A small test-service company measures flapping propulsors for makers of micro air vehicles, and builds its own equipment. It needs a rotating test rig on which a flapper with a pair of film wings drives itself round a circle by wing thrust alone. The lap time gives the cruising speed, and the bench supply's meters give the power. Thrust never exceeds 0.03 N, so anything that holds the flapper back spoils the result.

Staff change wings many times a day and carry the rig between rooms. It runs indoors, in still air. The supply gives 0 to 12 V at up to 3 A through a 4 mm double plug of 19 mm pitch, and a fixed 5 V through a single 4 mm plug.

This is a mid-priced product: sound results come before price, but it is no showpiece. A small machine shop makes it. There is no money for moulds or dies, and the mill has 400 mm of vertical travel.

| Need | Target or limit |
|---|---|
| Volume | 2 a year |
| Wing films | half disks, 60 mm along the straight edge and 30 mm deep, 0.05 to 0.4 mm thick |
| Circle's centre to wing root | 500 mm, to match existing data |
| Beat | 10 to 30 per second (1,800 a minute) |
| Stroke at mid-wing | at least 25 mm; by a hand change, at least 40 mm |
| Peak torque in a beat, at the drive's output | 0.08 N m |
| Electrical power | 12 V, 8 W at most |
| Resistance to turning round the circle | 1.5 mN m at most |
| Space, with the swept circle | 1,500 x 1,250 x 700 mm |
| Mass | 12 kg at most |
| Stop | latching, 100 mm or more outside the swept circle, takes a 100 N push; its release restarts nothing |

**Design reasoning**

**A drag budget of 1.5 mN m**

The best thrust gives 0.03 N × 0.5 m = 15 mN m about the centre, and the rig may take a tenth of that. Bearings, electrical contacts, tilt and the arm's air drag all draw on this budget.

The wings' inertia sets the other loads. The 0.08 N m peak is shared by two wings. On the longer crank throw of 9 mm, each push rod sees about 2 × 0.04 / 0.009 = 9 N, because the torque in a beat peaks at half of force times throw.

**One arm, no counterweight**

I estimate the head at 0.115 kg, 0.43 m out, and the arm at 0.08 kg, 0.22 m out. Their moment is about 0.66 N m. A counterweight at 0.25 m would need 0.27 kg, more than head and arm together, and would add air drag. I leave it out. The price is sensitivity to level: 1 mrad of tilt costs up to 0.7 mN m.

The arm is a 14 x 1 mm aluminium tube. It bottoms in a blind socket in the hub, which fixes the radius, and a 3 mm dowel fixes its roll.

The hub turns on two 608 bearings, 25 mm apart, so each carries about 0.66 / 0.025 = 26 N. Their drag is near 2 × 0.5 × 0.0015 × 26 N × 8 mm = 0.3 mN m. The load turns with the outer rings, so these slide in an H7 bore. A press fit would take up the bearings' clearance and brake the arm.

**Current across an endless joint**

A battery on the arm would add mass and take the power reading away from the bench. Feeding both poles from below would put one contact on a ring. With a 1.7 N spring at 4 mm radius, that costs 1.7 × 0.2 × 4 = 1.4 mN m, nearly the whole budget.

So both contacts sit on the axis, one above the hub and one inside it. Each is a silver dome on a silver disc. Even 0.3 mm off centre, one costs 1.7 × 0.2 × 0.3 = 0.1 mN m. The bearings have ceramic balls and carry no current.

The upper contact needs a gantry. Its upright stands 700 mm behind the post, outside the wings' circle, and its beam passes 34 mm above the upper wing tip. The wings meet that disturbance once a lap. How far it shifts the lap time is open and has to be worked out before release; the 700 mm limit leaves 129 mm to lift the beam and the bracket on top of it, the last 80 mm of that only with a longer upright.

**Keeping the post plumb**

The 2.1 kg beam has its centre 0.29 m in front of the upright, and the 0.2 kg plate that holds the contact hangs 0.65 m in front. Together they put 7 N m into the base. The base's spine is 95 x 10 mm. Over the 740 mm between the feet, it alone would lean the post by ML/6EI = 1.6 mrad, or 1 mN m at the arm. A 40 x 40 x 3 mm box tube under the spine adds 102,000 mm⁴ to the plate's 7,900, and the lean falls to 0.1 mrad. Levelling feet trim the rest.

The plate weighs 3.3 kg in aluminium. An equally stiff steel one, 7 mm thick, would weigh 6.8 kg and take the rig past 12 kg.

**From a small motor to thirty beats**

At full beat with the thickest films and the long throw, I estimate a mean of 8 mN m at the crank. Direct drive would need over three times the rated torque of a 30 g motor, and a heavier motor would load the arm. I gear a 12 V motor of 2.5 mN m down by 8 to 1, which gives 2.5 × 8 × 0.9 = 18 mN m. At 12 V under this load it turns at about 17,000 rpm, enough for 2,100 beats a minute.

One 8 to 1 stage with a 12-tooth pinion needs a wheel 49 mm across, close to the wings' flow. Two stages (12 into 48, 32 into 64, module 0.5) keep the largest to 33 mm. Brass gears run dry against acetal wheels.

Bare, the gears could nip a finger at the head. An acetal tray, screwed under the chassis, closes off the second stage's mesh and the hole below the pinion. The first stage runs in the 5 mm slot between chassis and motor plate, with its mesh 10 mm in from the edge, the depth that ISO 13857 asks behind such a slot. Tray and screws weigh about 5.5 g. The tray's side, 65 x 3.5 mm, also meets the air: at 3 m/s it takes up to 0.5 × 1.2 × 1.2 × 0.065 × 0.0035 × 2.6² × 0.43 = 0.5 mN m, so the head's fairing has to take it in. The tray goes on before the lower crank, which comes off first when the gears need care. The motor's screws are reached through two holes in it.

The motor cannot supply 0.08 N m at speed. Its armature, turning eight times as fast as the crank, serves as the flywheel. In a beat, the 3 mm crankshaft sees at most 16 × 80 / (π × 27) = 15 MPa of twist and, at its lower bearing, 9 N × 18 mm / 2.65 mm³ = 61 MPa of bending. Even trebled for the sharp shoulder there, the bending makes 183 MPa, against a fatigue limit of about 240 MPa for 303 stainless steel, so the shaft carries both.

**Two wings on one pin**

Both wings swing on one 2.5 mm hardened pin, mirrored, with a crank at each end of a vertical shaft. The rods lie 18.5 mm above and below the hinge and push together, so their moments on the head's frame cancel.

Each crank has holes at 5.7 and 9 mm, for strokes of about 30 and 48 mm. The crank and hinge axes cross at right angles, so the rods end in ball links. On the long throw these swivel 31 of their 35 degrees and pass only 1.2 mm over the cranks.

The rockers are aluminium with bronze bushes. Each film is bonded to a laminate spar, which two M2 screws hold under a clamp plate. A wing change is therefore four screws a pair.

**Leads and the stop circuit**

Two 0.25 mm² leads wind four times round the arm. They are tied at the hub, sleeved at the outer end, and unplug under the head's bracket.

Two sockets 19 mm apart take the double plug, and a third takes the 5 V. Plus runs through a 630 mA fuse, the stop button and a relay. The relay holds itself in from the 5 V supply, so twisting the stop free starts nothing. A motor blocked at low voltage may not blow the fuse, so it has its own thermal protector.

The controls face up. A 100 N push on the stop acts 24 mm behind the rear feet: 2.4 N m, against over 20 N m from the rig's weight. The 3 mm panel, 110 mm wide, bends at its foot with about 100 × 40 / 165 = 24 MPa, against a yield point of about 160 MPa.

**Making two a year**

Nothing here repays a mould or a die. Base and chassis are laser-cut, then reamed where they locate something. The frame members are sawn stock, most round pieces are turned from bar, and the fork, bracket, cranks, rockers and gear cover are milled. Gears are hobbed on their finished bores, so the teeth run true.

Beam, upright and keel are 730, 560 and 780 mm long, more than the mill's 400 mm. Their ends are chamfered with the length hanging past the table's edge.

**Building and servicing it**

The base gets its feet, keel, post and upright first. The bearings go on the centre shaft, the hub slides over them, and a circlip holds it. The lower contact drops in through the hub's top, and comes out that way for cleaning once cap and arm are off. The arm follows, then the head, built up separately.

The beam goes on next, and its contact plate is shifted until the needle stands on the middle of its disc. The wings come last. Then the feet are set until the arm rests wherever it is left.

**Check against the brief**

- Volume: met; simple jigs, no moulds.
- Films: met; any of them bonds to the spar's face.
- Radius: met, 500 mm.
- Beat: missed near 20 a second, where the arm rings; by calculation 2,100 a minute are available at 12 V, but those beats need a stiffer arm.
- Stroke: met, about 30 and 48 mm.
- Peak torque of 0.08 N m: the shaft carries it; the gears' life and the speed ripple are to be tested.
- Power: estimated at 10.6 V × 0.32 A = 3.4 W; to be tested.
- Resistance: missed at 3 m/s; friction takes 0.3 + 0.2 = 0.5 mN m when level, and the air drag of arm and head comes on top. At 3 m/s the bare tube alone takes 0.5 × 1.2 × 1.2 × 0.014 × 3² × 0.34⁴ / (4 × 0.5²) = 1.2 mN m, more than the 1 mN m that is left. That makes 1.7 mN m before the head's own drag, in which the gear tray alone may take 0.5 mN m, so tube and head need slim fairings, whose shape has to be worked out. Whether these are enough must be checked by timing the arm as it coasts down with the wings off.
- Space: met, about 1,325 x 1,090 x 620 mm on the long throw.
- Mass: estimated at 9 to 10 kg; to be weighed.
- Carrying: open; nothing in the model keeps the arm from swinging on the way, so a clip for it has to be drawn in.
- Stop: met, over 180 mm outside the circle.
- Cost: not costed; prices have to be asked for before release.

Weak spots remain. The slender arm's first bending mode lies near 20 Hz, inside the range of beats, so users must not dwell there if the head bounces. To clear 30 Hz by a fifth, at 36 Hz, the arm on its bearings needs (36 / 20)² = 3.2 times the stiffness, and more for any weight it gains; a tap on the built arm must show that it rings high enough. A 20 x 1 mm aluminium tube would be 3.1 times as stiff, still too little, and would take 1.2 × 20 / 14 = 1.7 mN m in the air. So the tube's section and its fairing have to be worked out together, with the leads inside, as turns round the outside would spoil a fairing. There is no brake, so the arm coasts after a stop; whether the test company needs one is still to be asked. Cranks, rods, the front edge of the first wheel and, from above, both sides of the second wheel stay bare, so hands must keep off the head while it runs. That is no guard: the head's fairing has to cover these parts too.

The model below still has the plain aluminium arm without fairings. It is not released for making until the stiffer tube, the fairings and the arm's carrying clip are drawn in.

design.py (build123d, millimetres) builds the pieces and their assembly, and ends with product, the parts list, where each made piece names the folder of its shop programs. Its other words: bodies: what moves as one, the first standing still; joins: how the copies of a body hold; joints: a tree, each at 0 in the pose drawn; holds_by: the pair that keeps a setting, or hand, or load; flexible: thin and springy; loops: pins that close a linkage; couples: gears, screws, belts and cables; cables: drawn only; order: each copy with the way it comes from, and how far; show: about six seconds of the product at work; in_place: wound, tied or threaded where it sits; yearly: how many are made in a year; spec: the ratings, loads, sizes and flows of such a product; drives: what moves each axis; tools: tool points with their payload; tolerances: datums, sizes and fits that matter, by piece. Part 1 of 3:

FILE: design.py
"""Self-propelled flapping-wing carousel: one flapper on one arm, which wing thrust alone drives round a post."""

import math

from build123d import *


# ---------------------------------------------------------------- main axes and pose
FLIGHT_R = 500  # carousel axis to wing hinge
HINGE_Z = 370  # wing hinge above the floor
ARM_Z = 16  # arm axis above the wing hinge
ARM_ANGLE = -50  # the arm, from the beam's line
CRANK_ANGLE = -4  # the crank pins, from the flight path

# ---------------------------------------------------------------- shop sizes
CLEAR = {2: 2.2, 2.5: 2.7, 3: 3.4, 4: 4.5, 6: 6.6, 8: 9, 12: 13}  # clearance holes by thread
PITCH = {2: 0.4, 2.5: 0.45, 3: 0.5, 4: 0.7, 5: 0.8, 6: 1, 8: 1.25}  # ISO metric coarse
PRESS = 0.02  # interference of a press fit in metal
SEAT = 0.01  # the same under the outer ring of a flanged ball bearing: reamed K7
SLIP = 0.03  # play of a spigot or a plain bearing
LEAD_IN = 0.3  # chamfer on small fits
EDGE = 0.5  # chamfer on large pieces
BREAK = 0.3  # on the edges of sawn ends

# ---------------------------------------------------------------- base and post
BASE_Z, BASE_T = 50, 10  # underside above the floor, thickness
BASE_W, BASE_R = 300, 20  # across the feet, corner radius
BASE_FRONT, BASE_REAR = (-45, 45), (650, 780)  # y of its two cross pads
BASE_WAIST = (-25, 70)  # x of the spine between them
KEEL, KEEL_WALL, KEEL_R, KEEL_Y = 40, 3, 1, (-35, 745)  # box tube under the spine: it keeps the post plumb and the needle over it
KEEL_SCREWS, KEEL_ACCESS = (60, 210, 360, 510, 660, 730), 15  # M6, and the holes that they go in by
FEET = [(x, y) for x in (-130, 130) for y in (-25, 715)]
BASE_TOP = BASE_Z + BASE_T
POST_D = 32
POST_THREAD = 20  # depth of the M8 in the feet of post and upright
POST_LOCK, POST_TAG = 10, 30  # set screw and return terminal, below the post's top
TIES_Z = (BASE_TOP + 30, BASE_TOP + 195)  # hold the return lead on the post
LEAD_CLIPS, CLIP_T = [(0, 90), (0, 390), (0, 630)], 1.2  # and on the base

# ---------------------------------------------------------------- gantry: 45 x 45 profile, slot 8
PROFILE, PROFILE_R, PROFILE_CORE = 45, 2, 6.8
SLOT_W, SLOT_LIP, SLOT_DEEP = 8.2, 4.5, 12.2  # to suit slot 8 nuts
SLOT_ROOM, SLOT_FLOOR = 15, 12  # width under the lips, and at the floor
VOID, VOID_AT, VOID_RIB = 10, 15, 2  # corner chambers: width, place, radius of their ribs
BEAM_Y, BEAM_L = 48, 730  # its near end behind the carousel axis, length
BEAM_Z = HINGE_Z + 113  # underside
BEAM_SINK_D, BEAM_SINK = 11, 15  # counterbore of the screw that crosses it
UPRIGHT_Y = 700
UPRIGHT_L = 560
UPRIGHT_DOWELS, UPRIGHT_DOWEL_D = [(PROFILE + x, UPRIGHT_Y) for x in (-20, 20)], 8  # they stand in two of its slots and aim the beam
GUSSET, GUSSET_T, GUSSET_WEB = 43, 5, 3  # corner brackets
CLIPS_Z, CLIPS_Y = (BASE_TOP + 75, BEAM_Z - 45), (BEAM_Y + 20, UPRIGHT_Y - 95)  # keep the red lead in the slots
PLATE_W, PLATE_T, PLATE_Y = 40, 10, (-35, 135)  # contact plate under the beam
PLATE_SCREWS, PLATE_SHIFT = (78, 115), 5  # in cross slots, which let the needle go so far each way

# ---------------------------------------------------------------- terminal panel
PANEL_AT = (-65, 705)
PANEL_W, PANEL_H, PANEL_FOOT, PANEL_TOP, PANEL_CORNER = 110, 70, 28, 62, 4  # the controls face up, so that a palm presses the rig down
SHEET, BEND_R = 3, 3  # bears a palm on the stop button
PANEL_SCREWS = [(-45, -17), (45, -17)]
STOP_AT, STOP_HOLE = (-30, 34), 22.3
START_AT, START_HOLE = (6, 48), 12.2
FUSE_AT, FUSE_HOLE = (6, 22), 12.5
SOCKETS_AT, SOCKET_HOLE = [(26, 48), (45, 48), (45, 22)], 6.2  # plus and minus 19 apart, for a 4 mm double plug; the relay's 5 V
RELAY_AT, RELAY_SCREWS, RELAY_T = (22, 19), (-19, 19), 2  # x, z on the wall; M3 through its flange
RELAY_SIZE, RELAY_TAB = (28, 21.5, 36), 6
RELAY_PINS, RELAY_POLES = {"closed": -10, "open": -5.5, "common": 0, "coil": 7}, (-6.5, 6.5)

# ---------------------------------------------------------------- hub; z from the arm's axis
HUB_D, HUB_HALF = 36, 12
SKIRT_D, SKIRT_Z = 32, -60
HUB_BEARING = (8, 22, 7)  # 608: bore, outside, width
HUB_SHOULDER_Z, HUB_SPAN = -25, 25  # top of the upper bearing, and from bearing to bearing
RECESS_D, RECESS_Z = 18, -16  # room for the shaft's nut
CIRCLIP_GROOVE, CIRCLIP_SLOT = 23, 1.1  # DIN 472 22 x 1
HUB_LOW_Z = HUB_SHOULDER_Z - HUB_SPAN - HUB_BEARING[2]  # underside of the lower bearing
ARM_FLOOR = 15  # the arm's socket is blind, and its floor sets the flight radius
ARM_PIN_Y, ARM_PIN_D, ARM_PIN_L, ARM_PIN_Z = 9, 3, 24, -9  # a dowel through hub and arm keeps the wing hinge level; it is drawn by its top
ARM_LOCK_Y, KEY_HOLE = -12, 3  # M4 set screw, reached through the cap
WELL_D, WELL_Z = 11, -10.5  # down to the contact screw: with cap and arm off, the return contact comes out this way
PILLAR_AT, PILLAR_HOLE = (-12, 6), 7  # the return terminal stands up through the cap
PILLAR_H, PILLAR_AF, PILLAR_THREAD = 15, 5.5, 6
CAP_D, CAP_T, CAP_BOSS_D, CAP_BOSS_H = 37, 4, 14, 5
CAP_SCREWS, CAP_THREAD = [(-11.5, -6.5), (11.5, 6.5)], 8
CAP_BORE = 2.97  # reamed under size, so that the acetal grips its stud
POST_Z = SKIRT_Z - 2  # the post's top
POST_L = HINGE_Z + ARM_Z + POST_Z - BASE_TOP
PLUG_D, PLUG_L = 10, 22  # centre shaft in the post
COLLAR_D, COLLAR_H = 12, HUB_LOW_Z - POST_Z
SHAFT_SEAT = HUB_SHOULDER_Z - POST_Z  # where its nut bears
SHAFT_H, SHAFT_PITCH = SHAFT_SEAT + 6, 1  # its top, M8 x 1
RELIEF_D, RELIEF_Z = 6.6, (SHAFT_SEAT - 1.5, SHAFT_SEAT + 0.5)  # under the thread
SPACER_D, SPACER_BORE, SPACER_L = 11.5, 8.1, HUB_SPAN - HUB_BEARING[2]  # between the inner rings

# ---------------------------------------------------------------- rotating contact: two sprung pins on the axis
STUD_D, STUD_H, STUD_BEVEL = CAP_BOSS_D, 2.5, 1.5  # a needle that is knocked aside stays on it, or climbs back over the bevel
STUD_SHANK, STUD_L = 3, 5  # knurled
DISC_D, DISC_T, DISC_SEAT = 4, 1, 4.1  # solid silver, on the stud and on the contact screw
RIVET_D, RIVET_H, RIVET_DOME, RIVET_SHANK = 3, 0.8, 6, 1.5  # domed silver tip of needle and plunger
RIVET_SEAT, RIVET_SEAT_L = 1.6, 2  # it is soldered in here
NEEDLE_D, NEEDLE_L, NEEDLE_BORE = 3, 56, 3.1
NEEDLE_HEAD, NEEDLE_HEAD_H, NEEDLE_DROP = 3.8, 1.5, 2  # a step in the barrel stops its head so far down
PLUNGER_D, PLUNGER_L, PLUNGER_BORE = 4, 12, 4.1
CONTACT_SCREW_L = 6  # M6
SPRING_D, SPRING_WIRE, SPRING_COILS, SPRING_L, SPRING_FREE = 3.8, 0.4, 12, 16, 19  # gilt music wire: 1.7 N and 0.2 ohm
BUSH_D, BUSH_H, BUSH_M, BUSH_PITCH, BUSH_L = 20, 6, 12, 1.5, 18
BUSH_RELIEF_D, BUSH_RELIEF, BUSH_BORE = 10, 3, 6.93  # the bore grips the barrel
BARREL_D, BARREL_L, BARREL_THREAD = 8, 56, 10  # its collar, its length, and the M5 in its top
BARREL_NOSE_D, BARREL_NOSE_L = 6, 28  # under the red sleeve
TAG_T = 0.3
STUD_TOP = HINGE_Z + ARM_Z + HUB_HALF + CAP_T + CAP_BOSS_H + TAG_T + STUD_H
NEEDLE_TOP = STUD_TOP + RIVET_H + NEEDLE_L
BARREL_TOP = NEEDLE_TOP + SPRING_L + 8 - TAG_T  # an M5 x 8 seats the spring
BARREL_STEP = BARREL_TOP - NEEDLE_TOP + NEEDLE_HEAD_H + NEEDLE_DROP
BARREL_SEAT_D, BARREL_SEAT_L = 7, BARREL_TOP - BEAM_Z + BUSH_L  # knurled; the spring draws its shoulder against the bush
PLUNGER_TOP = WELL_Z - CONTACT_SCREW_L - DISC_T - RIVET_H - POST_Z  # from the post's top
PLUNGER_FLOOR = PLUNGER_TOP - PLUNGER_L - SPRING_L
RED_SLEEVE_D = 6.6

# ---------------------------------------------------------------- head: x along the flight path, y inward and z up from the hinge
CRANK_Y = 55
MODULE, BACKLASH, GEAR_W = 0.5, 0.05, 3
PINION_Z, LAY_WHEEL_Z, LAY_GEAR_Z, CRANK_WHEEL_Z = 12, 48, 32, 64  # numbers of teeth: 8 to 1
SHIFT = 0.4  # profile shift, plus on the pinion and minus on its wheel
LAY_Y = CRANK_Y + MODULE * (LAY_GEAR_Z + CRANK_WHEEL_Z) / 2
MOTOR_Y = LAY_Y + MODULE * (PINION_Z + LAY_WHEEL_Z) / 2
FIRST_Z, SECOND_Z = 3, -4  # undersides of the two gear stages
PINION_W = 4

FRAME_W, FRAME_T, FRAME_R = 25, 2, 2  # chassis, fork and motor plate
CHASSIS_Y = (23, 114)
TAB_X, TAB_Y, TAB_HOLE_X, TAB_HOLE = 40, (71, 92), 33, 3
DRIVER_HOLE, PINION_HOLE = 3.4, 8.4  # under the motor's screws, so that it is changed with the head whole, and under the pinion
FORK_Y, FORK_EYE, FORK_GAP, FORK_DEEP = (-2.5, 37.5), 5, 18.1, 10
FORK_SCREWS = [(0, 27), (0, 34)]  # M2
FORK_DOWELS = [(-8.5, 30.5), (8.5, 30.5)]  # they set the hinge along the flight path

DECK_Z = 7  # underside of the motor plate
DECK_HALF = [(7, -24), (25, -4), (25, 4), (8, 25), (8, 31)]  # its outline from the motor's axis
DECK_R, EAR_HOLES, EAR_HOLE = 3.5, [(-21, 0), (21, 0)], 2.5
BOSS_W, BOSS_Y = 20, (7, CHASSIS_Y[1] - MOTOR_Y)  # the boss under it, on which the chassis seats
BOSS_SCREWS, DOWELS, DOWEL_D = [(0, 10.2), (0, 16.8)], [(-6.5, 13.5), (6.5, 13.5)], 2  # dowels m6 in H7
TAIL_T, BRACKET_SCREWS = 3, [(-4, 26.5), (4, 26.5)]  # its thicker tail lies on the bracket; M2.5
FLANGE_D, FLANGE_T, FLANGE_SPIGOT, FLANGE_SPIGOT_L = 35, 3, 11, 1.5
FLANGE_CUP_D, FLANGE_FLOOR = 24.25, 1  # the can stands in it
MOTOR_Z = DECK_Z + FRAME_T + FLANGE_FLOOR
MOTOR_D, MOTOR_H, MOTOR_CAP = 23.8, 26.9, 5  # a 260 can
MOTOR_BOSS, MOTOR_SHAFT, MOTOR_SHAFT_L, MOTOR_KNURL = 6.2, 2, 7.5, 4  # its shaft ends in a knurl, flush with the pinion
MOTOR_SCREWS = [(-8.5, 0), (8.5, 0)]  # M2
TERMINAL_Y, TERMINAL_H = 8, 3.5

LAY_BEARING, CRANK_BEARING = (3, 6, 2.5), (3, 8, 3)  # MF63ZZ and MF83ZZ
RIM, RIM_T, INNER_RING = 1.2, 0.6, 4.2  # their flanges and inner rings
AXLE_D, KNURL_D, FLAT_X = 3, 4, 1.1  # crankshaft and layshaft: journals, knurled collars, flats
SHOULDER_D = 4.7  # the acetal wheels are pressed against it
LAY_ENDS, LAY_TIP_D, LAY_TIP_HOLE = (-11, 13.5), 2, 3.2  # its tip stands free in the flange's rim
LAY_COLLAR = (FRAME_T + RIM_T, DECK_Z - RIM_T - 0.2)
GEAR_HUB_D, GEAR_HUB_L = 8, 4  # on the lay gear and the cranks
HOUSING_D, HOUSING_BODY, HOUSING_SPIGOT, HOUSING_H = 22, 11, 10, 6.5
HOUSING_SCREWS = [(-8, 0), (8, 0)]  # M2
CRANK_COLLAR = (SECOND_Z - 0.4, -RIM_T)

COVER_W, COVER_Y, COVER_R = 37, (36.5, 101.5), 3  # gear cover: a tray under the chassis, which keeps fingers out of the gears
COVER_Z, COVER_WALL, COVER_RIM = SECOND_Z - 2, 1, SECOND_Z + 1.5  # its underside, its wall, and its rim, which passes under the fork
COVER_POSTS, COVER_POST_D = [(x, y) for x in (-10, 10) for y in (72.5, 98.5)], 5  # M2; the front pair stands where the second stage's wheels run together
COVER_SHAFT_HOLE, COVER_HUB_HOLE = 5, GEAR_HUB_D + 2  # round the crankshaft and the lay gear's hub

LEVER, BALL_Y = 18.5, 3  # the rod's ball on the rocker
BALL_D, BALL_NECK, BALL_FOOT, BALL_TOP = 5, 2.8, 4, 3  # its neck reaches so far below and above its centre; the link swivels 35 degrees
BALL_L = BALL_FOOT + BALL_TOP
CRANK_FACE = LEVER - BALL_FOOT
CRANK_L, CRANK_W, CRANK_T = 28, 8, 3
CRANK_HUB_D, CRANK_NOSE_D, CRANK_NOSE = 7.5, 4.6, 0.3  # the nose bears on the inner ring alone
THROW = 5.7  # 30 mm of stroke at mid-span
LONG_THROW = 9  # the other hole gives 48 mm: the links then swivel 31 degrees and pass 1.2 over the cranks
CRANK_PIN_D, CRANK_PIN_H, CRANK_PIN_SLOT = 3.5, 5, (0.5, 1)
KEEPER_D, KEEPER_T = 6.5, 0.6  # a collar wider than the ball keeps a worn link on its pin
ROD_CENTRES, ROD_D, ROD_L, ROD_THREAD = 53, 2, 36, 7  # M2; the links grip the thread, and are set to 0.1 on two pins
LINK_L, LINK_D, EYE_D, EYE_T = 14.5, 3.6, 7, 1.8

HINGE_D, HINGE_X = 2.5, (-13, 19)  # not 2, which no reamer gives a press fit
HINGE_BORES = (HINGE_D, HINGE_D - PRESS)  # in the fork: the pin slides through the leading eye, H7 on h6, and the trailing eye grips it
ROCKER_W, ROCKER_Y, ROCKER_ROOT, ROCKER_R = 17, (-1, 5), 3.3, 2  # the spar lies on its outer face
KNUCKLE_R, KNUCKLE_L, KNUCKLES = 3, 3.6, (-8.25, 0.15)  # where each begins; the other rocker's lie between
HINGE_BUSH_D, HINGE_BUSH_L = 4, 3.7  # proud of the knuckles, so that bronze takes the side thrust
HINGE_RIM_D, HINGE_RIM_T = 5.5, 0.7  # each bush is pressed in up to its flange, which holds the rockers' sides off the fork through all their end play
SPAR_X, SPAR_SCREWS = 5, (7, 11.5)
BALL_THREAD = 6
SPAR_W, SPAR_T, SPAR_ROOT, SPAR_TIP = 7, 2, 3.5, 79
CLAMP_W, CLAMP_Y, CLAMP_T = 8, (4, 14.5), 1  # the plate over the spar's root
CHORD, FILM_T = 30, 0.13  # a half disk that rings near 55 Hz, so that it bends well at 30; any film from 0.05 to 0.4 thick goes on the spar
FILM_TAB = 5  # bonded to the spar

BRACKET_W, BRACKET_T, BRACKET_R = 16, 3, 1.5
BRACKET_Y = (CHASSIS_Y[1], 133)  # from its toe, which butts on the motor plate's boss and squares the head, to the face on the adapter
BRACKET_DOWELS, BRACKET_DOWEL_L = (-5.3, 5.3), 6  # beside its bolt
ADAPTER_D, ADAPTER_L, NECK_D, NECK_L, ADAPTER_SEAT = 15, 14, 10, 10, 26
ADAPTER_PLUG, ADAPTER_THREAD = 40, 10
ADAPTER_PIN = 12  # a dowel through tube and adapter, under the sleeve
ARM_D, ARM_WALL = 14, 1
ARM_PLUG_L, ARM_PLUG_HEAD = 42, 2  # closes the inner end, and backs the wall under the set screw
ARM_L = FLIGHT_R + ARM_FLOOR - ARM_PLUG_HEAD - BRACKET_Y[1] - ADAPTER_SEAT
ARM_PIN_AT = ARM_FLOOR - ARM_PLUG_HEAD - ARM_PIN_Y  # from the tube's inner end
ARM_SCREWS = (27, 35)  # from the tube's outer end, underneath
ARM_SLEEVE_D, ARM_SLEEVE_L, ARM_TIE_Y = 15, 23, 468  # sleeve and tie hold the leads at each end of the arm
LEAD_D, LEAD_TURNS, LEAD_Y = 1.3, 4, (452, 200)  # the motor's leads, wound round the arm
CONNECTOR_Y, CONNECTOR_SIZE, CONNECTOR_PITCH = 127, (10, 7, 4.6), 2  # under the bracket: the head unplugs here
CONNECTOR_NOSE, CONNECTOR_GRIP = (5, 5.4, 2.8), 4

UP = (Align.CENTER, Align.CENTER, Align.MIN)
DOWN = (Align.CENTER, Align.CENTER, Align.MAX)


# ================================================================ sketches and selections that pieces share
def core(m):
    """Tap drill for an M thread."""
    return {8: 6.8}.get(m, round(m - PITCH[m], 2))


def drilled(m, depth):
    """Depth of the tap drill under a blind thread."""
    return depth + 3 * PITCH[m]


def steps(*lengths):
    """Half section of a turned piece about z, from lengths (diameter, from z, to z)."""
    with BuildSketch(Plane.XZ) as section:
        for d, low, high in lengths:
            with Locations((0, low)):
                Rectangle(d / 2, high - low, align=Align.MIN)
    return section.sketch


def rims(piece, *spots):
    """The round edges about z at (diameter, z)."""
    rounds = piece.edges().filter_by(GeomType.CIRCLE)
    return [e for e in rounds for d, z in spots if abs(2 * e.radius - d) < 0.1 and (e.arc_center - Vector(0, 0, z)).length < 0.01]


def reamed(d, depth=None):
    """A reamed hole with its lead-in, at the current locations."""
    CounterSinkHole(d / 2, d / 2 + LEAD_IN, depth, 90)


def side(radius, angle, z):
    """A place on a round piece, facing outward."""
    return Rot(0, 0, angle) * Pos(radius, 0, z) * Rot(0, 90, 0)


def tip_diameter(teeth, shift=0):
    return MODULE * (teeth + 2 + 2 * shift)


def gear_outline(teeth, shift=0):
    """Involute teeth, 20 degrees, with one tooth on +x."""
    pressure = math.radians(20)
    pitch, tip = MODULE * teeth / 2, tip_diameter(teeth, shift) / 2
    base, root = pitch * math.cos(pressure), tip - 2.25 * MODULE
    half = (MODULE * (math.pi / 2 + 2 * shift * math.tan(pressure)) - BACKLASH) / (2 * pitch) + math.tan(pressure) - pressure

    def flank(r, tooth, way):
        roll = math.acos(min(base / r, 1))
        angle = 2 * math.pi * tooth / teeth + way * (half - math.tan(roll) + roll)
        return r * math.cos(angle), r * math.sin(angle)

    with BuildSketch() as outline:
        with BuildLine():
            for k in range(teeth):
                for way in (-1, 1):
                    ThreePointArc(*[flank(r, k, way) for r in (root, pitch + shift * MODULE, tip)])
                RadiusArc(flank(tip, k, -1), flank(tip, k, 1), -tip)
                RadiusArc(flank(root, k, 1), flank(root, k + 1, -1), -root)
        make_face()
    return outline.sketch


def profile_section():
    """45 x 45 profile with four slots, four ribbed corner chambers and a core hole."""
    face = PROFILE / 2
    with BuildSketch() as slot:
        half = [(face + 1, SLOT_W / 2), (face - SLOT_LIP, SLOT_W / 2), (face - SLOT_LIP, SLOT_ROOM / 2), (face - SLOT_DEEP + 2, SLOT_ROOM / 2), (face - SLOT_DEEP, SLOT_FLOOR / 2)]
        Polygon(*half, *[(x, -y) for x, y in reversed(half)], align=None)
    with BuildSketch() as void:
        Rectangle(VOID, VOID)
        with PolarLocations(VOID / 2 + 0.5, 4):
            Circle(VOID_RIB, mode=Mode.SUBTRACT)
        fillet(void.vertices(), 1)
    with BuildSketch() as section:
        RectangleRounded(PROFILE, PROFILE, PROFILE_R)
        with PolarLocations(0, 4):
            add(slot.sketch, mode=Mode.SUBTRACT)
        fillet([v for v in section.vertices() if min(abs(v.X), abs(v.Y)) < SLOT_ROOM], 0.5)
        with GridLocations(2 * VOID_AT, 2 * VOID_AT, 2, 2):
            add(void.sketch, mode=Mode.SUBTRACT)
        Circle(PROFILE_CORE / 2, mode=Mode.SUBTRACT)
    return section.sketch


def panel_section():
    """A sheet bent to a Z, across x: the foot lies toward -y on z = 0, the top toward +y, and the wall's rear on y = 0."""
    under = PANEL_H - SHEET
    with BuildSketch(Plane.YZ) as section:
        Polygon((-PANEL_FOOT, 0), (0, 0), (0, under), (PANEL_TOP, under), (PANEL_TOP, PANEL_H), (-SHEET, PANEL_H), (-SHEET, SHEET), (-PANEL_FOOT, SHEET), align=None)
        for corner, radius in (((0, 0), BEND_R + SHEET), ((-SHEET, SHEET), BEND_R), ((-SHEET, PANEL_H), BEND_R + SHEET), ((0, under), BEND_R)):
            fillet(section.vertices().sort_by_distance(corner)[0], radius)
    return section.sketch


# ================================================================ stand
BASE_HOLES = {
    CLEAR[8]: [(0, 0), (PROFILE, UPRIGHT_Y)],  # post and upright
    8: FEET,  # M8
    6: [(PROFILE, UPRIGHT_Y - PROFILE), *[(PANEL_AT[0] + x, PANEL_AT[1] + y) for x, y in PANEL_SCREWS]],  # M6: gusset and panel
}
KEEL_THREADS = [(0, y, BASE_T) for y in KEEL_SCREWS]  # M6; their mouths lie open on top, and are countersunk


def base_outline():
    """Two cross pads and the spine between them."""
    with BuildSketch() as outline:
        for low, high in (BASE_FRONT, BASE_REAR):
            with Locations((0, (low + high) / 2)):
                Rectangle(BASE_W, high - low)
        with Locations((BASE_WAIST[0], 0)):
            Rectangle(BASE_WAIST[1] - BASE_WAIST[0], UPRIGHT_Y, align=Align.MIN)
        fillet(outline.vertices(), BASE_R)
    return outline.sketch


def make_base_plate():
    with BuildPart() as base:
        extrude(base_outline(), BASE_T)
        chamfer(base.edges().filter_by(Plane.XY), EDGE)
        for d, places in BASE_HOLES.items():
            with Locations(*places):
                Hole(d / 2)
        with Locations(*KEEL_THREADS):
            CounterSinkHole(6 / 2, 6 / 2 + EDGE, None, 90)
        with Locations(*[(x, y, BASE_T) for x, y in UPRIGHT_DOWELS]):
            reamed(UPRIGHT_DOWEL_D)
    return base.part


KEEL_HOLES = [(0, CLEAR[8]), *[(y, CLEAR[6]) for y in KEEL_SCREWS]]  # the post's screw goes through it too


def keel_section():
    """Box tube, at the keel's rear end."""
    with BuildSketch(Plane.XZ.offset(-KEEL_Y[1])) as section:
        RectangleRounded(KEEL, KEEL, KEEL_R)
        Rectangle(KEEL - 2 * KEEL_WALL, KEEL - 2 * KEEL_WALL, mode=Mode.SUBTRACT)
    return section.sketch


def make_keel():
    with BuildPart() as keel:
        extrude(keel_section(), KEEL_Y[1] - KEEL_Y[0])
        chamfer(keel.edges().filter_by(Plane.XZ), BREAK)
        for y, d in KEEL_HOLES:
            with Locations(Pos(0, y, -KEEL / 2) * Rot(180, 0, 0)):
                Hole(d / 2)
                CounterSinkHole(KEEL_ACCESS / 2, KEEL_ACCESS / 2 + EDGE, KEEL_WALL, 90)
    return keel.part


def make_post():
    with BuildPart() as post:
        Cylinder(POST_D / 2, POST_L, align=UP)
        revolve(steps((PLUG_D, POST_L - PLUG_L - 3, POST_L), (8, 0, POST_THREAD), (core(8), 0, drilled(8, POST_THREAD))), Axis.Z, mode=Mode.SUBTRACT)
        chamfer(rims(post, (POST_D, 0), (POST_D, POST_L), (PLUG_D, POST_L)), EDGE)
        with Locations(side(POST_D / 2, 90, POST_L - POST_LOCK)):
            Hole(5 / 2, POST_D / 2)
        with Locations(side(POST_D / 2, 0, POST_L - POST_TAG)):
            Hole(3 / 2, CAP_THREAD)
            Hole(core(3) / 2, drilled(3, CAP_THREAD))
    return post.part


BEAM_SCREW_Z = BEAM_Z + PROFILE / 2 - BASE_TOP  # M6 across the upright's core: it sets the beam's height


def make_upright():
    with BuildPart() as upright:
        extrude(profile_section(), UPRIGHT_L)
        chamfer(upright.edges().filter_by(Plane.XY), BREAK)
        Hole(8 / 2, POST_THREAD)
        with Locations(side(0, 0, BEAM_SCREW_Z)):
            Hole(6 / 2)
    return upright.part


def make_beam():
    with BuildPart() as beam:
        extrude(profile_section(), BEAM_L)
        chamfer(beam.edges().filter_by(Plane.XY), BREAK)
        with Locations(side(PROFILE / 2, 180, UPRIGHT_Y - BEAM_Y)):
            Hole(CLEAR[6] / 2)
            CounterSinkHole(BEAM_SINK_D / 2, BEAM_SINK_D / 2 + BREAK, BEAM_SINK, 90)
    return beam.part


def make_contact_plate():
    with BuildPart() as plate:
        with Locations((0, sum(PLATE_Y) / 2)):
            Box(PLATE_W, PLATE_Y[1] - PLATE_Y[0], PLATE_T, align=UP)
        Hole(CLEAR[BUSH_M] / 2)
        with BuildSketch():
            with Locations(*[(0, y) for y in PLATE_SCREWS]):
                SlotCenterToCenter(2 * PLATE_SHIFT, CLEAR[6])
        extrude(amount=PLATE_T, mode=Mode.SUBTRACT)
    return plate.part


PANEL_HOLES = {STOP_HOLE: [STOP_AT], START_HOLE: [START_AT], FUSE_HOLE: [FUSE_AT], SOCKET_HOLE: SOCKETS_AT}
RELAY_HOLES = [(RELAY_AT[0] + x, 0, RELAY_AT[1]) for x in RELAY_SCREWS]


def make_terminal_panel():
    with BuildPart() as panel:
        extrude(panel_section(), PANEL_W / 2, both=True)
        corners = panel.edges().filter_by(Axis.Z).group_by(Axis.Y)
        fillet(corners[0] + corners[-1], PANEL_CORNER)
        for d, places in {CLEAR[6]: PANEL_SCREWS, **PANEL_HOLES}.items():
            with Locations(*places):
                Hole(d / 2)
        with Locations(*[Pos(place) * Rot(-90, 0, 0) for place in RELAY_HOLES]):
            Hole(3 / 2, SHEET)
    return panel.part


# ================================================================ carousel joint
def make_centre_shaft():
    journal = HUB_BEARING[0]
    with BuildPart() as shaft:
        revolve(steps((PLUG_D - SLIP, -PLUG_L, 0), (COLLAR_D, 0, COLLAR_H), (journal, COLLAR_H, RELIEF_Z[0]), (RELIEF_D, *RELIEF_Z), (journal, RELIEF_Z[1], SHAFT_H)), Axis.Z)
        chamfer(rims(shaft, (PLUG_D, -PLUG_L), (journal, SHAFT_H)), EDGE)
        with Locations((0, 0, SHAFT_H)):
            Hole(PLUNGER_BORE / 2, SHAFT_H - PLUNGER_FLOOR)
    return shaft.part


def make_bearing_spacer():
    with BuildPart() as spacer:
        Cylinder(SPACER_D / 2, SPACER_L, align=UP)
        Hole(SPACER_BORE / 2)
    return spacer.part


ARM_PIN_DEPTH = HUB_HALF - ARM_PIN_Z + 1


def make_hub():
    bore = HUB_BEARING[1]  # H7 for two 608 bearings: the load turns with their outer rings, which slide in, and the lower one floats
    with BuildPart() as hub:
        revolve(steps((HUB_D, -HUB_HALF, HUB_HALF), (SKIRT_D, SKIRT_Z, -HUB_HALF)), Axis.Z)
        room = steps(
            (bore, SKIRT_Z, HUB_SHOULDER_Z), (CIRCLIP_GROOVE, HUB_LOW_Z - CIRCLIP_SLOT, HUB_LOW_Z), (RECESS_D, HUB_SHOULDER_Z, RECESS_Z),
            (6, RECESS_Z, WELL_Z), (WELL_D, WELL_Z, HUB_HALF))
        revolve(room, Axis.Z, mode=Mode.SUBTRACT)
        chamfer(rims(hub, (HUB_D, HUB_HALF), (HUB_D, -HUB_HALF), (SKIRT_D, SKIRT_Z), (bore, SKIRT_Z)), EDGE)
        with Locations(side(HUB_D / 2, -90, 0)):
            CounterSinkHole(ARM_D / 2, ARM_D / 2 + 2, HUB_D / 2 + ARM_FLOOR, 90)
        with Locations((0, ARM_LOCK_Y, HUB_HALF)):
            Hole(4 / 2, HUB_HALF)
        with Locations((0, ARM_PIN_Y, HUB_HALF)):
            reamed(ARM_PIN_D, ARM_PIN_DEPTH)
        with Locations(*[(x, y, HUB_HALF) for x, y in (*CAP_SCREWS, PILLAR_AT)]):
            Hole(3 / 2, CAP_THREAD)
            Hole(core(3) / 2, drilled(3, CAP_THREAD))
    return hub.part


CAP_HOLES = {CLEAR[3]: [*CAP_SCREWS, (0, ARM_PIN_Y)], KEY_HOLE: [(0, ARM_LOCK_Y)], PILLAR_HOLE: [PILLAR_AT]}


def make_hub_cap():
    top = CAP_T + CAP_BOSS_H
    with BuildPart() as cap:
        revolve(steps((CAP_D, 0, CAP_T), (CAP_BOSS_D, CAP_T, top)), Axis.Z)
        Hole(CAP_BORE / 2)
        chamfer(rims(cap, (CAP_D, CAP_T), (CAP_BOSS_D, top)), EDGE)
        for d, places in CAP_HOLES.items():
            with Locations(*places):
                Hole(d / 2)
    return cap.part


# ================================================================ rotating contact
def make_contact_stud():
    with BuildPart() as stud:
        revolve(steps((STUD_D, 0, STUD_H), (STUD_SHANK + PRESS, -STUD_L, 0)), Axis.Z)
        chamfer(rims(stud, (STUD_SHANK, -STUD_L)), LEAD_IN)
        chamfer(rims(stud, (STUD_D, STUD_H)), STUD_BEVEL)
        with Locations((0, 0, STUD_H)):
            Hole(DISC_SEAT / 2, DISC_T)
    return stud.part


def make_contact_needle():
    with BuildPart() as needle:
        revolve(steps((NEEDLE_D, 0, NEEDLE_L), (NEEDLE_HEAD, NEEDLE_L - NEEDLE_HEAD_H, NEEDLE_L)), Axis.Z)
        Hole(RIVET_SEAT / 2, RIVET_SEAT_L)
    return needle.part


def make_contact_plunger():
    with BuildPart() as plunger:
        Cylinder(PLUNGER_D / 2, PLUNGER_L, align=UP)
        chamfer(rims(plunger, (PLUNGER_D, 0), (PLUNGER_D, PLUNGER_L)), LEAD_IN)
        Hole(RIVET_SEAT / 2, RIVET_SEAT_L)
    return plunger.part


def make_contact_spring():
    with BuildPart() as spring:
        Cylinder(SPRING_D / 2, SPRING_L, align=UP)
        Hole(SPRING_D / 2 - SPRING_WIRE)
    return spring.part


def make_contact_barrel():
    nose = BARREL_NOSE_L - BARREL_L
    with BuildPart() as barrel:
        revolve(steps((BARREL_SEAT_D, -BARREL_SEAT_L, 0), (BARREL_D, nose, -BARREL_SEAT_L), (BARREL_NOSE_D, -BARREL_L, nose)), Axis.Z)
        Hole(NEEDLE_BORE / 2)
        Hole(core(5) / 2, BARREL_STEP)
        Hole(5 / 2, BARREL_THREAD)
        chamfer(rims(barrel, (BARREL_NOSE_D, -BARREL_L), (BARREL_SEAT_D, 0)), LEAD_IN)
    return barrel.part


def make_contact_bush():
    with BuildPart() as bush:
        revolve(steps((BUSH_D, 0, BUSH_H), (BUSH_RELIEF_D, -BUSH_RELIEF, 0), (BUSH_M, -BUSH_L, -BUSH_RELIEF)), Axis.Z)
        Hole(BUSH_BORE / 2)
        chamfer(rims(bush, (BUSH_D, BUSH_H), (BUSH_M, -BUSH_L)), 1)
    return bush.part


# ================================================================ arm
ARM_PINS = [(ADAPTER_PIN, DOWEL_D), (ARM_L - ARM_PIN_AT, ARM_PIN_D)]  # in one plane, reamed with adapter and hub


def make_arm():
    with BuildPart() as arm:
        Cylinder(ARM_D / 2, ARM_L, align=UP)  # drawn tube, 14 h9
        Hole(ARM_D / 2 - ARM_WALL)
        chamfer(rims(arm, (ARM_D, ARM_L)), LEAD_IN)
        for z, d in ARM_PINS:
            with Locations(side(0, 90, z)):
                Hole(d / 2)
        with Locations(*[side(ARM_D / 2, 90, z) for z in ARM_SCREWS]):
            Hole(CLEAR[3] / 2, ARM_D / 2)
    return arm.part


ADAPTER_PLUG_D = ARM_D - 2 * ARM_WALL - 0.2  # goes into the tube's raw bore


def make_arm_plug():
    head = ARM_D - 0.2
    with BuildPart() as plug:
        revolve(steps((head, 0, ARM_PLUG_HEAD), (ADAPTER_PLUG_D, -ARM_PLUG_L, 0)), Axis.Z)
        chamfer(rims(plug, (head, ARM_PLUG_HEAD), (ADAPTER_PLUG_D, -ARM_PLUG_L)), EDGE)
        with Locations(side(0, 90, -ARM_PIN_AT)):
            Hole(ARM_PIN_D / 2)
    return plug.part


ADAPTER_DOWEL_DEPTH = BRACKET_DOWEL_L - BRACKET_T + 1


def make_arm_adapter():
    neck_end, end = ADAPTER_L + NECK_L, ADAPTER_SEAT + ADAPTER_PLUG
    with BuildPart() as adapter:
        revolve(steps((ADAPTER_D, 0, ADAPTER_L), (NECK_D, ADAPTER_L, neck_end), (ARM_D, neck_end, ADAPTER_SEAT), (ADAPTER_PLUG_D, ADAPTER_SEAT, end)), Axis.Z)
        chamfer(rims(adapter, (ADAPTER_D, 0), (ADAPTER_PLUG_D, end)), EDGE)
        Hole(4 / 2, ADAPTER_THREAD)
        Hole(core(4) / 2, drilled(4, ADAPTER_THREAD))
        with Locations(*[side(0, 90, ADAPTER_SEAT + z) for z in ARM_SCREWS]):
            Hole(3 / 2)
        with Locations(side(0, 90, ADAPTER_SEAT + ADAPTER_PIN)):
            Hole(DOWEL_D / 2)
        with Locations(*[Pos(x, 0, 0) * Rot(180, 0, 0) for x in BRACKET_DOWELS]):
            reamed(DOWEL_D, ADAPTER_DOWEL_DEPTH)
    return adapter.part


BRACKET_Z = DECK_Z + FRAME_T - TAIL_T - BRACKET_T
BRACKET_FOOT, BRACKET_BOLT = BRACKET_Y[1] - BRACKET_Y[0], ARM_Z - BRACKET_Z
BRACKET_HOLES = [(x, MOTOR_Y + y - BRACKET_Y[1]) for x, y in BRACKET_SCREWS]


def make_head_bracket():
    with BuildPart() as bracket:
        with BuildSketch(Plane.XZ):
            Rectangle(BRACKET_W, BRACKET_BOLT, align=(Align.CENTER, Align.MIN))
            with Locations((0, BRACKET_BOLT)):
                Circle(BRACKET_W / 2)
        extrude(amount=BRACKET_T)
        Box(BRACKET_W, BRACKET_FOOT, BRACKET_T, align=(Align.CENTER, Align.MAX, Align.MIN))
        fillet(bracket.edges().filter_by(Axis.X).sort_by_distance((0, -BRACKET_T, BRACKET_T))[0], BRACKET_R)
        with Locations(side(0, 90, BRACKET_BOLT)):
            Hole(CLEAR[4] / 2)
        with Locations(*[Pos(x, 0, 0) * side(0, 90, BRACKET_BOLT) for x in BRACKET_DOWELS]):
            reamed(DOWEL_D + PRESS)
        with Locations(*BRACKET_HOLES):
            Hole(2.5 / 2)
    return bracket.part


# ================================================================ head frame
def deck_pad(end):
    """Under the motor plate, from the boss's front to y = end."""
    with BuildSketch() as pad:
        with Locations((0, (BOSS_Y[0] + end) / 2)):
            RectangleRounded(BOSS_W, end - BOSS_Y[0], FRAME_R)
    return pad.sketch


TAIL_END = DECK_HALF[-1][1] + FRAME_R


def make_motor_plate():
    with BuildPart() as plate:
        with BuildSketch() as outline:
            Polygon(*DECK_HALF, *[(-x, y) for x, y in reversed(DECK_HALF)], align=None)
            fillet(outline.vertices(), DECK_R)
        extrude(amount=FRAME_T)
        with BuildSketch():
            add(outline.sketch)
            add(deck_pad(TAIL_END), mode=Mode.INTERSECT)
        extrude(amount=TAIL_T - FRAME_T, dir=(0, 0, -1))
        extrude(deck_pad(BOSS_Y[1]), FRAME_T - DECK_Z)
        Hole(FLANGE_SPIGOT / 2)
        with Locations(Pos(0, LAY_Y - MOTOR_Y, 0) * Rot(180, 0, 0)):
            reamed(LAY_BEARING[1] - SEAT)
        with Locations(*[Pos(x, y, FRAME_T - DECK_Z) * Rot(180, 0, 0) for x, y in DOWELS]):
            reamed(DOWEL_D)
        for d, places in ((CLEAR[2], MOTOR_SCREWS), (2.5, BOSS_SCREWS), (CLEAR[2.5], BRACKET_SCREWS), (EAR_HOLE, EAR_HOLES)):
            with Locations(*places):
                Hole(d / 2)
    return plate.part


def make_motor_flange():
    with BuildPart() as flange:
        revolve(steps((FLANGE_D, 0, FLANGE_T), (FLANGE_SPIGOT - SLIP, -FLANGE_SPIGOT_L, 0)), Axis.Z)
        Hole((MOTOR_BOSS + SLIP) / 2)
        with Locations((0, 0, FLANGE_T)):
            Hole(FLANGE_CUP_D / 2, FLANGE_T - FLANGE_FLOOR)
        chamfer(rims(flange, (FLANGE_D, FLANGE_T), (FLANGE_SPIGOT, -FLANGE_SPIGOT_L)), LEAD_IN)
        with Locations(*MOTOR_SCREWS):
            Hole(CLEAR[2] / 2)
        with Locations((0, LAY_Y - MOTOR_Y)):
            Hole(LAY_TIP_HOLE / 2)
    return flange.part


CHASSIS_SEATS = {HOUSING_SPIGOT: [(0, CRANK_Y)], LAY_BEARING[1] - SEAT: [(0, LAY_Y)], DOWEL_D + PRESS: [*[(x, MOTOR_Y + y) for x, y in DOWELS], *FORK_DOWELS]}  # reamed
CHASSIS_THREADS = [*[(x, CRANK_Y + y) for x, y in HOUSING_SCREWS], *COVER_POSTS]  # M2
CHASSIS_HOLES = {CLEAR[2]: FORK_SCREWS, CLEAR[2.5]: [(x, MOTOR_Y + y) for x, y in BOSS_SCREWS], TAB_HOLE: [(TAB_HOLE_X, sum(TAB_Y) / 2)], DRIVER_HOLE: [(x, MOTOR_Y + y) for x, y in MOTOR_SCREWS], PINION_HOLE: [(0, MOTOR_Y)]}


def make_chassis():
    with BuildPart() as chassis:
        with BuildSketch() as outline:
            with Locations((0, sum(CHASSIS_Y) / 2)):
                Rectangle(FRAME_W, CHASSIS_Y[1] - CHASSIS_Y[0])
            with Locations((0, TAB_Y[0])):
                Rectangle(TAB_X, TAB_Y[1] - TAB_Y[0], align=Align.MIN)
            fillet(outline.vertices(), 1)
        extrude(amount=FRAME_T)
        for d, places in {**CHASSIS_HOLES, 2: CHASSIS_THREADS}.items():
            with Locations(*places):
                Hole(d / 2)
        for d, places in CHASSIS_SEATS.items():
            with Locations(*[(x, y, FRAME_T) for x, y in places]):
                reamed(d)
    return chassis.part


def make_hinge_fork():
    with BuildPart() as fork:
        with Locations((0, sum(FORK_Y) / 2)):
            Box(FRAME_W, FORK_Y[1] - FORK_Y[0], FRAME_T, align=DOWN)
        Box(FRAME_W, FORK_EYE, FRAME_T, align=UP)
        with BuildSketch():
            RectangleRounded(FORK_GAP, 2 * FORK_DEEP, 3)
        extrude(amount=FRAME_T, both=True, mode=Mode.SUBTRACT)
        with Locations(side(FRAME_W / 2, 0, 0)):
            reamed(HINGE_BORES[0], FRAME_W / 2)
            Hole(HINGE_BORES[1] / 2)
        with Locations(*FORK_DOWELS):
            reamed(DOWEL_D)
        with Locations(*FORK_SCREWS):
            Hole(2 / 2)
    return fork.part


def make_crank_housing():
    with BuildPart() as housing:
        revolve(steps((HOUSING_SPIGOT - SLIP, 0, FRAME_T), (HOUSING_D, FRAME_T, 2 * FRAME_T), (HOUSING_BODY, 2 * FRAME_T, HOUSING_H)), Axis.Z)
        Hole((CRANK_BEARING[1] - SEAT) / 2)  # for two MF83 bearings
        chamfer(rims(housing, (HOUSING_SPIGOT, 0), (HOUSING_D, 2 * FRAME_T)), LEAD_IN)
        with Locations(*HOUSING_SCREWS):
            Hole(CLEAR[2] / 2)
    return housing.part


COVER_HOLES = {COVER_SHAFT_HOLE: [(0, CRANK_Y)], COVER_HUB_HOLE: [(0, LAY_Y)], CLEAR[2]: COVER_POSTS, DRIVER_HOLE: [(x, MOTOR_Y + y) for x, y in MOTOR_SCREWS]}


def make_gear_cover():
    """A tray, open at its rear end; its posts meet the chassis on z = 0."""
    front, end = COVER_Y
    with BuildPart() as cover:
        for inset, rear, mode in ((0, end, Mode.ADD), (COVER_WALL, end + 2 * COVER_R, Mode.SUBTRACT)):
            with BuildSketch(Plane.XY.offset(COVER_Z + inset)):
                with Locations((0, (front + inset + rear) / 2)):
                    RectangleRounded(COVER_W - 2 * inset, rear - front - inset, COVER_R - inset)
            extrude(amount=COVER_RIM - COVER_Z, mode=mode)
        with Locations(*COVER_POSTS):
            Cylinder(COVER_POST_D / 2, -COVER_Z - COVER_WALL, align=DOWN)
        for d, places in COVER_HOLES.items():
            with Locations(*places):
                Hole(d / 2)
    return cover.part


# ================================================================ gears and cranks
def make_pinion():
    with BuildPart() as pinion:
        extrude(gear_outline(PINION_Z, SHIFT), PINION_W)
        with Locations((0, 0, PINION_W)):
            reamed(MOTOR_SHAFT)
    return pinion.part


def make_lay_wheel():
    with BuildPart() as wheel:
        extrude(gear_outline(LAY_WHEEL_Z, -SHIFT), GEAR_W)
        Hole((KNURL_D - SLIP) / 2)
        chamfer(rims(wheel, (KNURL_D, 0), (KNURL_D, GEAR_W)), LEAD_IN)
    return wheel.part


def make_lay_gear():
    with BuildPart() as gear:
        extrude(gear_outline(LAY_GEAR_Z), GEAR_W)
        Cylinder(GEAR_HUB_D / 2, GEAR_HUB_L, align=DOWN)
        Hole((AXLE_D + PRESS) / 2)
        with Locations(side(GEAR_HUB_D / 2, 0, -GEAR_HUB_L / 2)):
            Hole(2 / 2, GEAR_HUB_D / 2)
    return gear.part


def make_crank_wheel():
    with BuildPart() as wheel:
        extrude(gear_outline(CRANK_WHEEL_Z), GEAR_W)
        Hole((KNURL_D - SLIP) / 2)
        chamfer(rims(wheel, (KNURL_D, 0), (KNURL_D, GEAR_W)), LEAD_IN)
    return wheel.part


def make_layshaft():
    low, high = LAY_ENDS
    with BuildPart() as shaft:
        revolve(steps((AXLE_D, low, DECK_Z + FRAME_T - 0.2), (KNURL_D, *LAY_COLLAR), (SHOULDER_D, LAY_COLLAR[0], FIRST_Z), (LAY_TIP_D, DECK_Z, high)), Axis.Z)
        chamfer(rims(shaft, (AXLE_D, low), (KNURL_D, LAY_COLLAR[1]), (LAY_TIP_D, high)), LEAD_IN)
        with Locations((FLAT_X, 0, SECOND_Z)):
            Box(1, AXLE_D, SECOND_Z - low, align=(Align.MIN, Align.CENTER, Align.MAX), mode=Mode.SUBTRACT)
    return shaft.part


CRANK_FLAT = CRANK_T + GEAR_HUB_L


def make_crankshaft():
    with BuildPart() as shaft:
        revolve(steps((AXLE_D, -CRANK_FACE, CRANK_FACE), (KNURL_D, *CRANK_COLLAR), (SHOULDER_D, SECOND_Z + GEAR_W, CRANK_COLLAR[1])), Axis.Z)
        chamfer(rims(shaft, (AXLE_D, -CRANK_FACE), (KNURL_D, CRANK_COLLAR[0]), (AXLE_D, CRANK_FACE)), LEAD_IN)
        with Locations(*[(FLAT_X, 0, way * (CRANK_FACE - CRANK_FLAT / 2)) for way in (-1, 1)]):  # in one plane: they keep the wings in phase
            Box(1, AXLE_D, CRANK_FLAT, align=(Align.MIN, Align.CENTER, Align.CENTER), mode=Mode.SUBTRACT)
    return shaft.part


CRANK_HOLES = [(THROW, 0), (-LONG_THROW, 0)]  # M2
CRANK_LOCK_Z = -CRANK_T - GEAR_HUB_L / 2


def make_crank():
    with BuildPart() as crank:
        with BuildSketch():
            RectangleRounded(CRANK_L, CRANK_W, FRAME_R)
        extrude(amount=-CRANK_T)
        revolve(steps((CRANK_HUB_D, -CRANK_FLAT, -CRANK_T), (CRANK_NOSE_D, -CRANK_FLAT - CRANK_NOSE, -CRANK_FLAT)), Axis.Z)
        Hole((AXLE_D + PRESS) / 2)
        with Locations(*CRANK_HOLES):
            Hole(2 / 2, CRANK_T)
        with Locations(side(GEAR_HUB_D / 2, 0, CRANK_LOCK_Z)):
            Hole(2 / 2, GEAR_HUB_D / 2)
    return crank.part


def make_crank_pin():
    wide, deep = CRANK_PIN_SLOT
    with BuildPart() as pin:
        revolve(steps((CRANK_PIN_D, 0, CRANK_PIN_H), (KEEPER_D, 0, KEEPER_T), (2, -BALL_L - CRANK_T, 0)), Axis.Z)
        chamfer(rims(pin, (2, -BALL_L - CRANK_T)), LEAD_IN)
        with Locations((0, 0, CRANK_PIN_H)):
            Box(2 * CRANK_PIN_D, wide, deep, align=DOWN, mode=Mode.SUBTRACT)
    return pin.part


def make_rod():
    with BuildPart() as rod:
        Cylinder(ROD_D / 2, ROD_L, align=UP)
        chamfer(rims(rod, (ROD_D, 0), (ROD_D, ROD_L)), LEAD_IN)
    return rod.part


# ================================================================ wings
ROCKER_HOLES = [(x, z) for x in (-SPAR_X, SPAR_X) for z in SPAR_SCREWS]  # M2; two pairs, so that one rocker serves above and below


def rocker_section():
    """Seen along the hinge, before the spar's rebate and the gaps between the knuckles are cut."""
    with BuildSketch(Plane.YZ) as section:
        with BuildLine():
            heel = Vector(KNUCKLE_R, 0).rotate(Axis.Z, -25)
            ThreePointArc((-KNUCKLE_R, 0), (0, -KNUCKLE_R), heel)
            Polyline(heel, (ROCKER_Y[1], ROCKER_ROOT), (ROCKER_Y[1], CRANK_FACE), (-KNUCKLE_R, CRANK_FACE), (-KNUCKLE_R, 0))
        make_face()
    return section.sketch


ROCKER_GAPS = [(-ROCKER_W / 2, KNUCKLES[0]), (KNUCKLES[0] + KNUCKLE_L, KNUCKLES[1]), (KNUCKLES[1] + KNUCKLE_L, ROCKER_W / 2)]


def make_rocker():
    with BuildPart() as rocker:
        extrude(rocker_section(), ROCKER_W / 2, both=True)
        with Locations((0, ROCKER_Y[0], ROCKER_ROOT)):
            Box(ROCKER_W, KNUCKLE_R, CRANK_FACE, align=(Align.CENTER, Align.MAX, Align.MIN), mode=Mode.SUBTRACT)
        fillet(rocker.edges().filter_by(Axis.Y).group_by(Axis.Z)[-1], ROCKER_R)
        for left, right in ROCKER_GAPS:
            with Locations(((left + right) / 2, 0, ROCKER_ROOT)):
                Box(right - left, ROCKER_W, CRANK_FACE, align=DOWN, mode=Mode.SUBTRACT)
        with Locations(side(0, 0, 0)):
            Hole(HINGE_BUSH_D / 2)
        with Locations(*[Pos(x, 0, z) * Rot(90, 0, 0) for x, z in ROCKER_HOLES]):
            Hole(2 / 2)
        with Locations((0, BALL_Y, CRANK_FACE)):
            Hole(2 / 2, BALL_THREAD)
            Hole(core(2) / 2, drilled(2, BALL_THREAD))
    return rocker.part


def make_hinge_bush():
    with BuildPart() as bush:
        revolve(steps((HINGE_BUSH_D + PRESS, 0, HINGE_BUSH_L), (HINGE_RIM_D, -HINGE_RIM_T, 0)), Axis.Z)
        Hole((HINGE_D + SLIP) / 2)
        chamfer(rims(bush, (HINGE_BUSH_D, HINGE_BUSH_L)), LEAD_IN)
    return bush.part


HINGE_L = HINGE_X[1] - HINGE_X[0]


def make_hinge_pin():
    with BuildPart() as pin:
        Cylinder(HINGE_D / 2, HINGE_L, align=UP)
        chamfer(rims(pin, (HINGE_D, 0), (HINGE_D, HINGE_L)), LEAD_IN)
    return pin.part

def make_spar():
    with BuildPart() as spar:
        with Locations((0, SPAR_ROOT)):
            Box(SPAR_W, SPAR_TIP - SPAR_ROOT, SPAR_T, align=(Align.CENTER, Align.MIN, Align.MIN))
        with Locations(*[(0, y) for y in SPAR_SCREWS]):
            Hole(CLEAR[2] / 2)
    return spar.part


def make_spar_clamp():
    with BuildPart() as clamp:
        with BuildSketch():
            with Locations((0, sum(CLAMP_Y) / 2)):
                RectangleRounded(CLAMP_W, CLAMP_Y[1] - CLAMP_Y[0], 1)
        extrude(amount=CLAMP_T)
        with Locations(*[(0, y) for y in SPAR_SCREWS]):
            Hole(CLEAR[2] / 2)
    return clamp.part


def make_wing_film():
    with BuildPart() as film:
        with BuildSketch():
            with BuildLine():
                ThreePointArc((0, CHORD), (-CHORD, 0), (0, -CHORD))
                Polyline((0, -CHORD), (FILM_TAB, -CHORD), (FILM_TAB, CHORD), (0, CHORD))
            make_face()
        extrude(amount=FILM_T)
    return film.part


# ================================================================ bought units
def make_motor():
    """260-size can; its front lies on z = 0 and its shaft points to +z."""
    with BuildPart() as motor:
        seam = MOTOR_CAP - MOTOR_H
        revolve(steps((MOTOR_D, seam + 0.5, 0), (MOTOR_D - 0.8, seam, 0), (MOTOR_D, -MOTOR_H, seam), (MOTOR_BOSS, 0, 2), (6, -MOTOR_H - 1.5, 0)), Axis.Z)
        fillet(rims(motor, (MOTOR_D, 0), (MOTOR_D, -MOTOR_H)), 0.9)
        Hole(MOTOR_SHAFT / 2 + 0.02, 6)
        with Locations(*MOTOR_SCREWS):
            Hole(2 / 2, 4)
        with Locations(side(MOTOR_D / 2, 80, -MOTOR_H / 2)):
            Hole(1.2, 1.5)  # vent
        with Locations(*[side(MOTOR_D / 2, angle, seam) for angle in (15, 105, 195, 285)]):
            Box(2, 3, 1.2, mode=Mode.SUBTRACT)  # where the can is staked over its end cap
        with Locations((0, -TERMINAL_Y, -MOTOR_H), (0, TERMINAL_Y, -MOTOR_H)):
            Box(2.4, 0.4, TERMINAL_H, align=DOWN)
        with Locations((0, 0, -MOTOR_H - TERMINAL_H)):
            Box(0.5, MOTOR_D, 1, mode=Mode.SUBTRACT)  # wire notches
    return motor.part


def make_motor_shaft():
    with BuildPart() as shaft:
        revolve(steps((MOTOR_SHAFT, -5.9, MOTOR_SHAFT_L), (MOTOR_SHAFT + PRESS, MOTOR_SHAFT_L - MOTOR_KNURL, MOTOR_SHAFT_L)), Axis.Z)
        chamfer(rims(shaft, (MOTOR_SHAFT, MOTOR_SHAFT_L)), LEAD_IN)
    return shaft.part


def make_capacitor():
    with BuildPart() as capacitor:
        revolve(steps((2.5, -2, 2), (0.5, -TERMINAL_Y - 1, TERMINAL_Y + 1)), Axis.Z)
        fillet(rims(capacitor, (2.5, -2), (2.5, 2)), 0.7)
    return capacitor.part


def make_inner_ring(size, land):
    with BuildPart() as ring:
        Cylinder(land / 2, size[2], align=UP)
        Hole(size[0] / 2)
    return ring.part


def make_outer_ring(size, land, rim=0):
    """With its balls and shields; a rim is the flange at z = 0."""
    _, outside, wide = size
    with BuildPart() as ring:
        revolve(steps((outside, 0, wide), (outside + rim, 0, RIM_T)), Axis.Z)
        shield = 0.86 * outside
        revolve(steps((land + SLIP, 0, wide), (shield, 0, 0.3), (shield, wide - 0.3, wide)), Axis.Z, mode=Mode.SUBTRACT)
    return ring.part


def make_link_socket():
    with BuildPart() as link:
        Cylinder(EYE_D / 2, EYE_T)
        Box(5, 3, EYE_T, align=(Align.MIN, Align.CENTER, Align.CENTER))
        with BuildSketch(Plane.YZ.offset(LINK_L)):
            Circle(LINK_D / 2)
        extrude(amount=5 - LINK_L)
        Sphere(BALL_D / 2 + 0.02, mode=Mode.SUBTRACT)
        with Locations(side(LINK_L, 0, 0)):
            Hole(ROD_D / 2, ROD_THREAD + 1)
    return link.part


def make_link_ball():
    with BuildPart() as ball:
        Sphere(BALL_D / 2)
        with Locations((0, 0, -BALL_FOOT)):
            Cylinder(BALL_NECK / 2, BALL_L, align=UP)
        Hole(2.05 / 2)
    return ball.part


def make_sleeve(bore, outside, length):
    with BuildPart() as sleeve:
        Cylinder(outside / 2, length, align=UP)
        Hole(bore / 2)
    return sleeve.part


def make_arm_sleeve():
    """As shrunk over the tube and both leads, which lie toward -y."""
    wall = (ARM_SLEEVE_D - ARM_D) / 2
    with BuildPart() as sleeve:
        with BuildSketch():
            for grown, mode in ((wall, Mode.ADD), (0, Mode.SUBTRACT)):
                Circle(ARM_D / 2 + grown, mode=mode)
                with Locations((0, -ARM_D / 2)):
                    Circle(1.5 * LEAD_D + grown, mode=mode)
        extrude(amount=ARM_SLEEVE_L)
    return sleeve.part


def connector_nose(play):
    """The plug's nose with its key, across x."""
    _, wide, high = CONNECTOR_NOSE
    with BuildSketch(Plane.YZ) as nose:
        Rectangle(wide + play, high + play)
        with Locations((0, -high / 2)):
            Rectangle(1 + play, 0.8 + play)
    return nose.sketch


def make_motor_socket():
    """Its mouth lies on x = 0 and faces -x."""
    with BuildPart() as socket:
        Box(*CONNECTOR_SIZE, align=(Align.MIN, Align.CENTER, Align.CENTER))
        extrude(connector_nose(0.1), CONNECTOR_NOSE[0], mode=Mode.SUBTRACT)
        with Locations(*[Pos(0, y * CONNECTOR_PITCH / 2, 0) * side(CONNECTOR_SIZE[0], 0, 0) for y in (-1, 1)]):
            Hole(0.75, 2)
    return socket.part


def make_motor_plug():
    with BuildPart() as plug:
        extrude(connector_nose(0), CONNECTOR_NOSE[0])
        Box(CONNECTOR_GRIP, CONNECTOR_SIZE[1], CONNECTOR_NOSE[2] + 1, align=(Align.MAX, Align.CENTER, Align.CENTER))
        with Locations(*[Pos(0, y * CONNECTOR_PITCH / 2, 0) * side(CONNECTOR_GRIP, 180, 0) for y in (-1, 1)]):
            Hole(0.75, 2)
    return plug.part


def make_contact_rivet():
    """Its head lies on z = 0, with the dome toward +z."""
    with BuildPart() as rivet:
        revolve(steps((RIVET_D, 0, RIVET_H), (RIVET_SHANK, -RIVET_SHANK, 0)), Axis.Z)
        with Locations((0, 0, RIVET_H - RIVET_DOME)):
            Sphere(RIVET_DOME, mode=Mode.INTERSECT)
    return rivet.part


def make_contact_disc():
    with BuildPart() as disc:
        Cylinder(DISC_D / 2, DISC_T, align=UP)
    return disc.part


def make_terminal_pillar():
    """Male-female standoff M3."""
    undercut = 1.5 * PITCH[3]
    with BuildPart() as pillar:
        Cylinder(0.59 * PILLAR_AF, PILLAR_H, align=UP)
        chamfer(pillar.edges().filter_by(GeomType.CIRCLE), 0.08 * PILLAR_AF)
        extrude(hexagon(PILLAR_AF, 0, 30), PILLAR_H, mode=Mode.INTERSECT)
        revolve(steps((3 - 1.3 * PITCH[3], -undercut, 0), (3, -PILLAR_THREAD, -undercut)), Axis.Z)
        chamfer(rims(pillar, (3, -PILLAR_THREAD)), LEAD_IN)
        with Locations((0, 0, PILLAR_H)):
            Hole(3 / 2, PILLAR_THREAD)
    return pillar.part
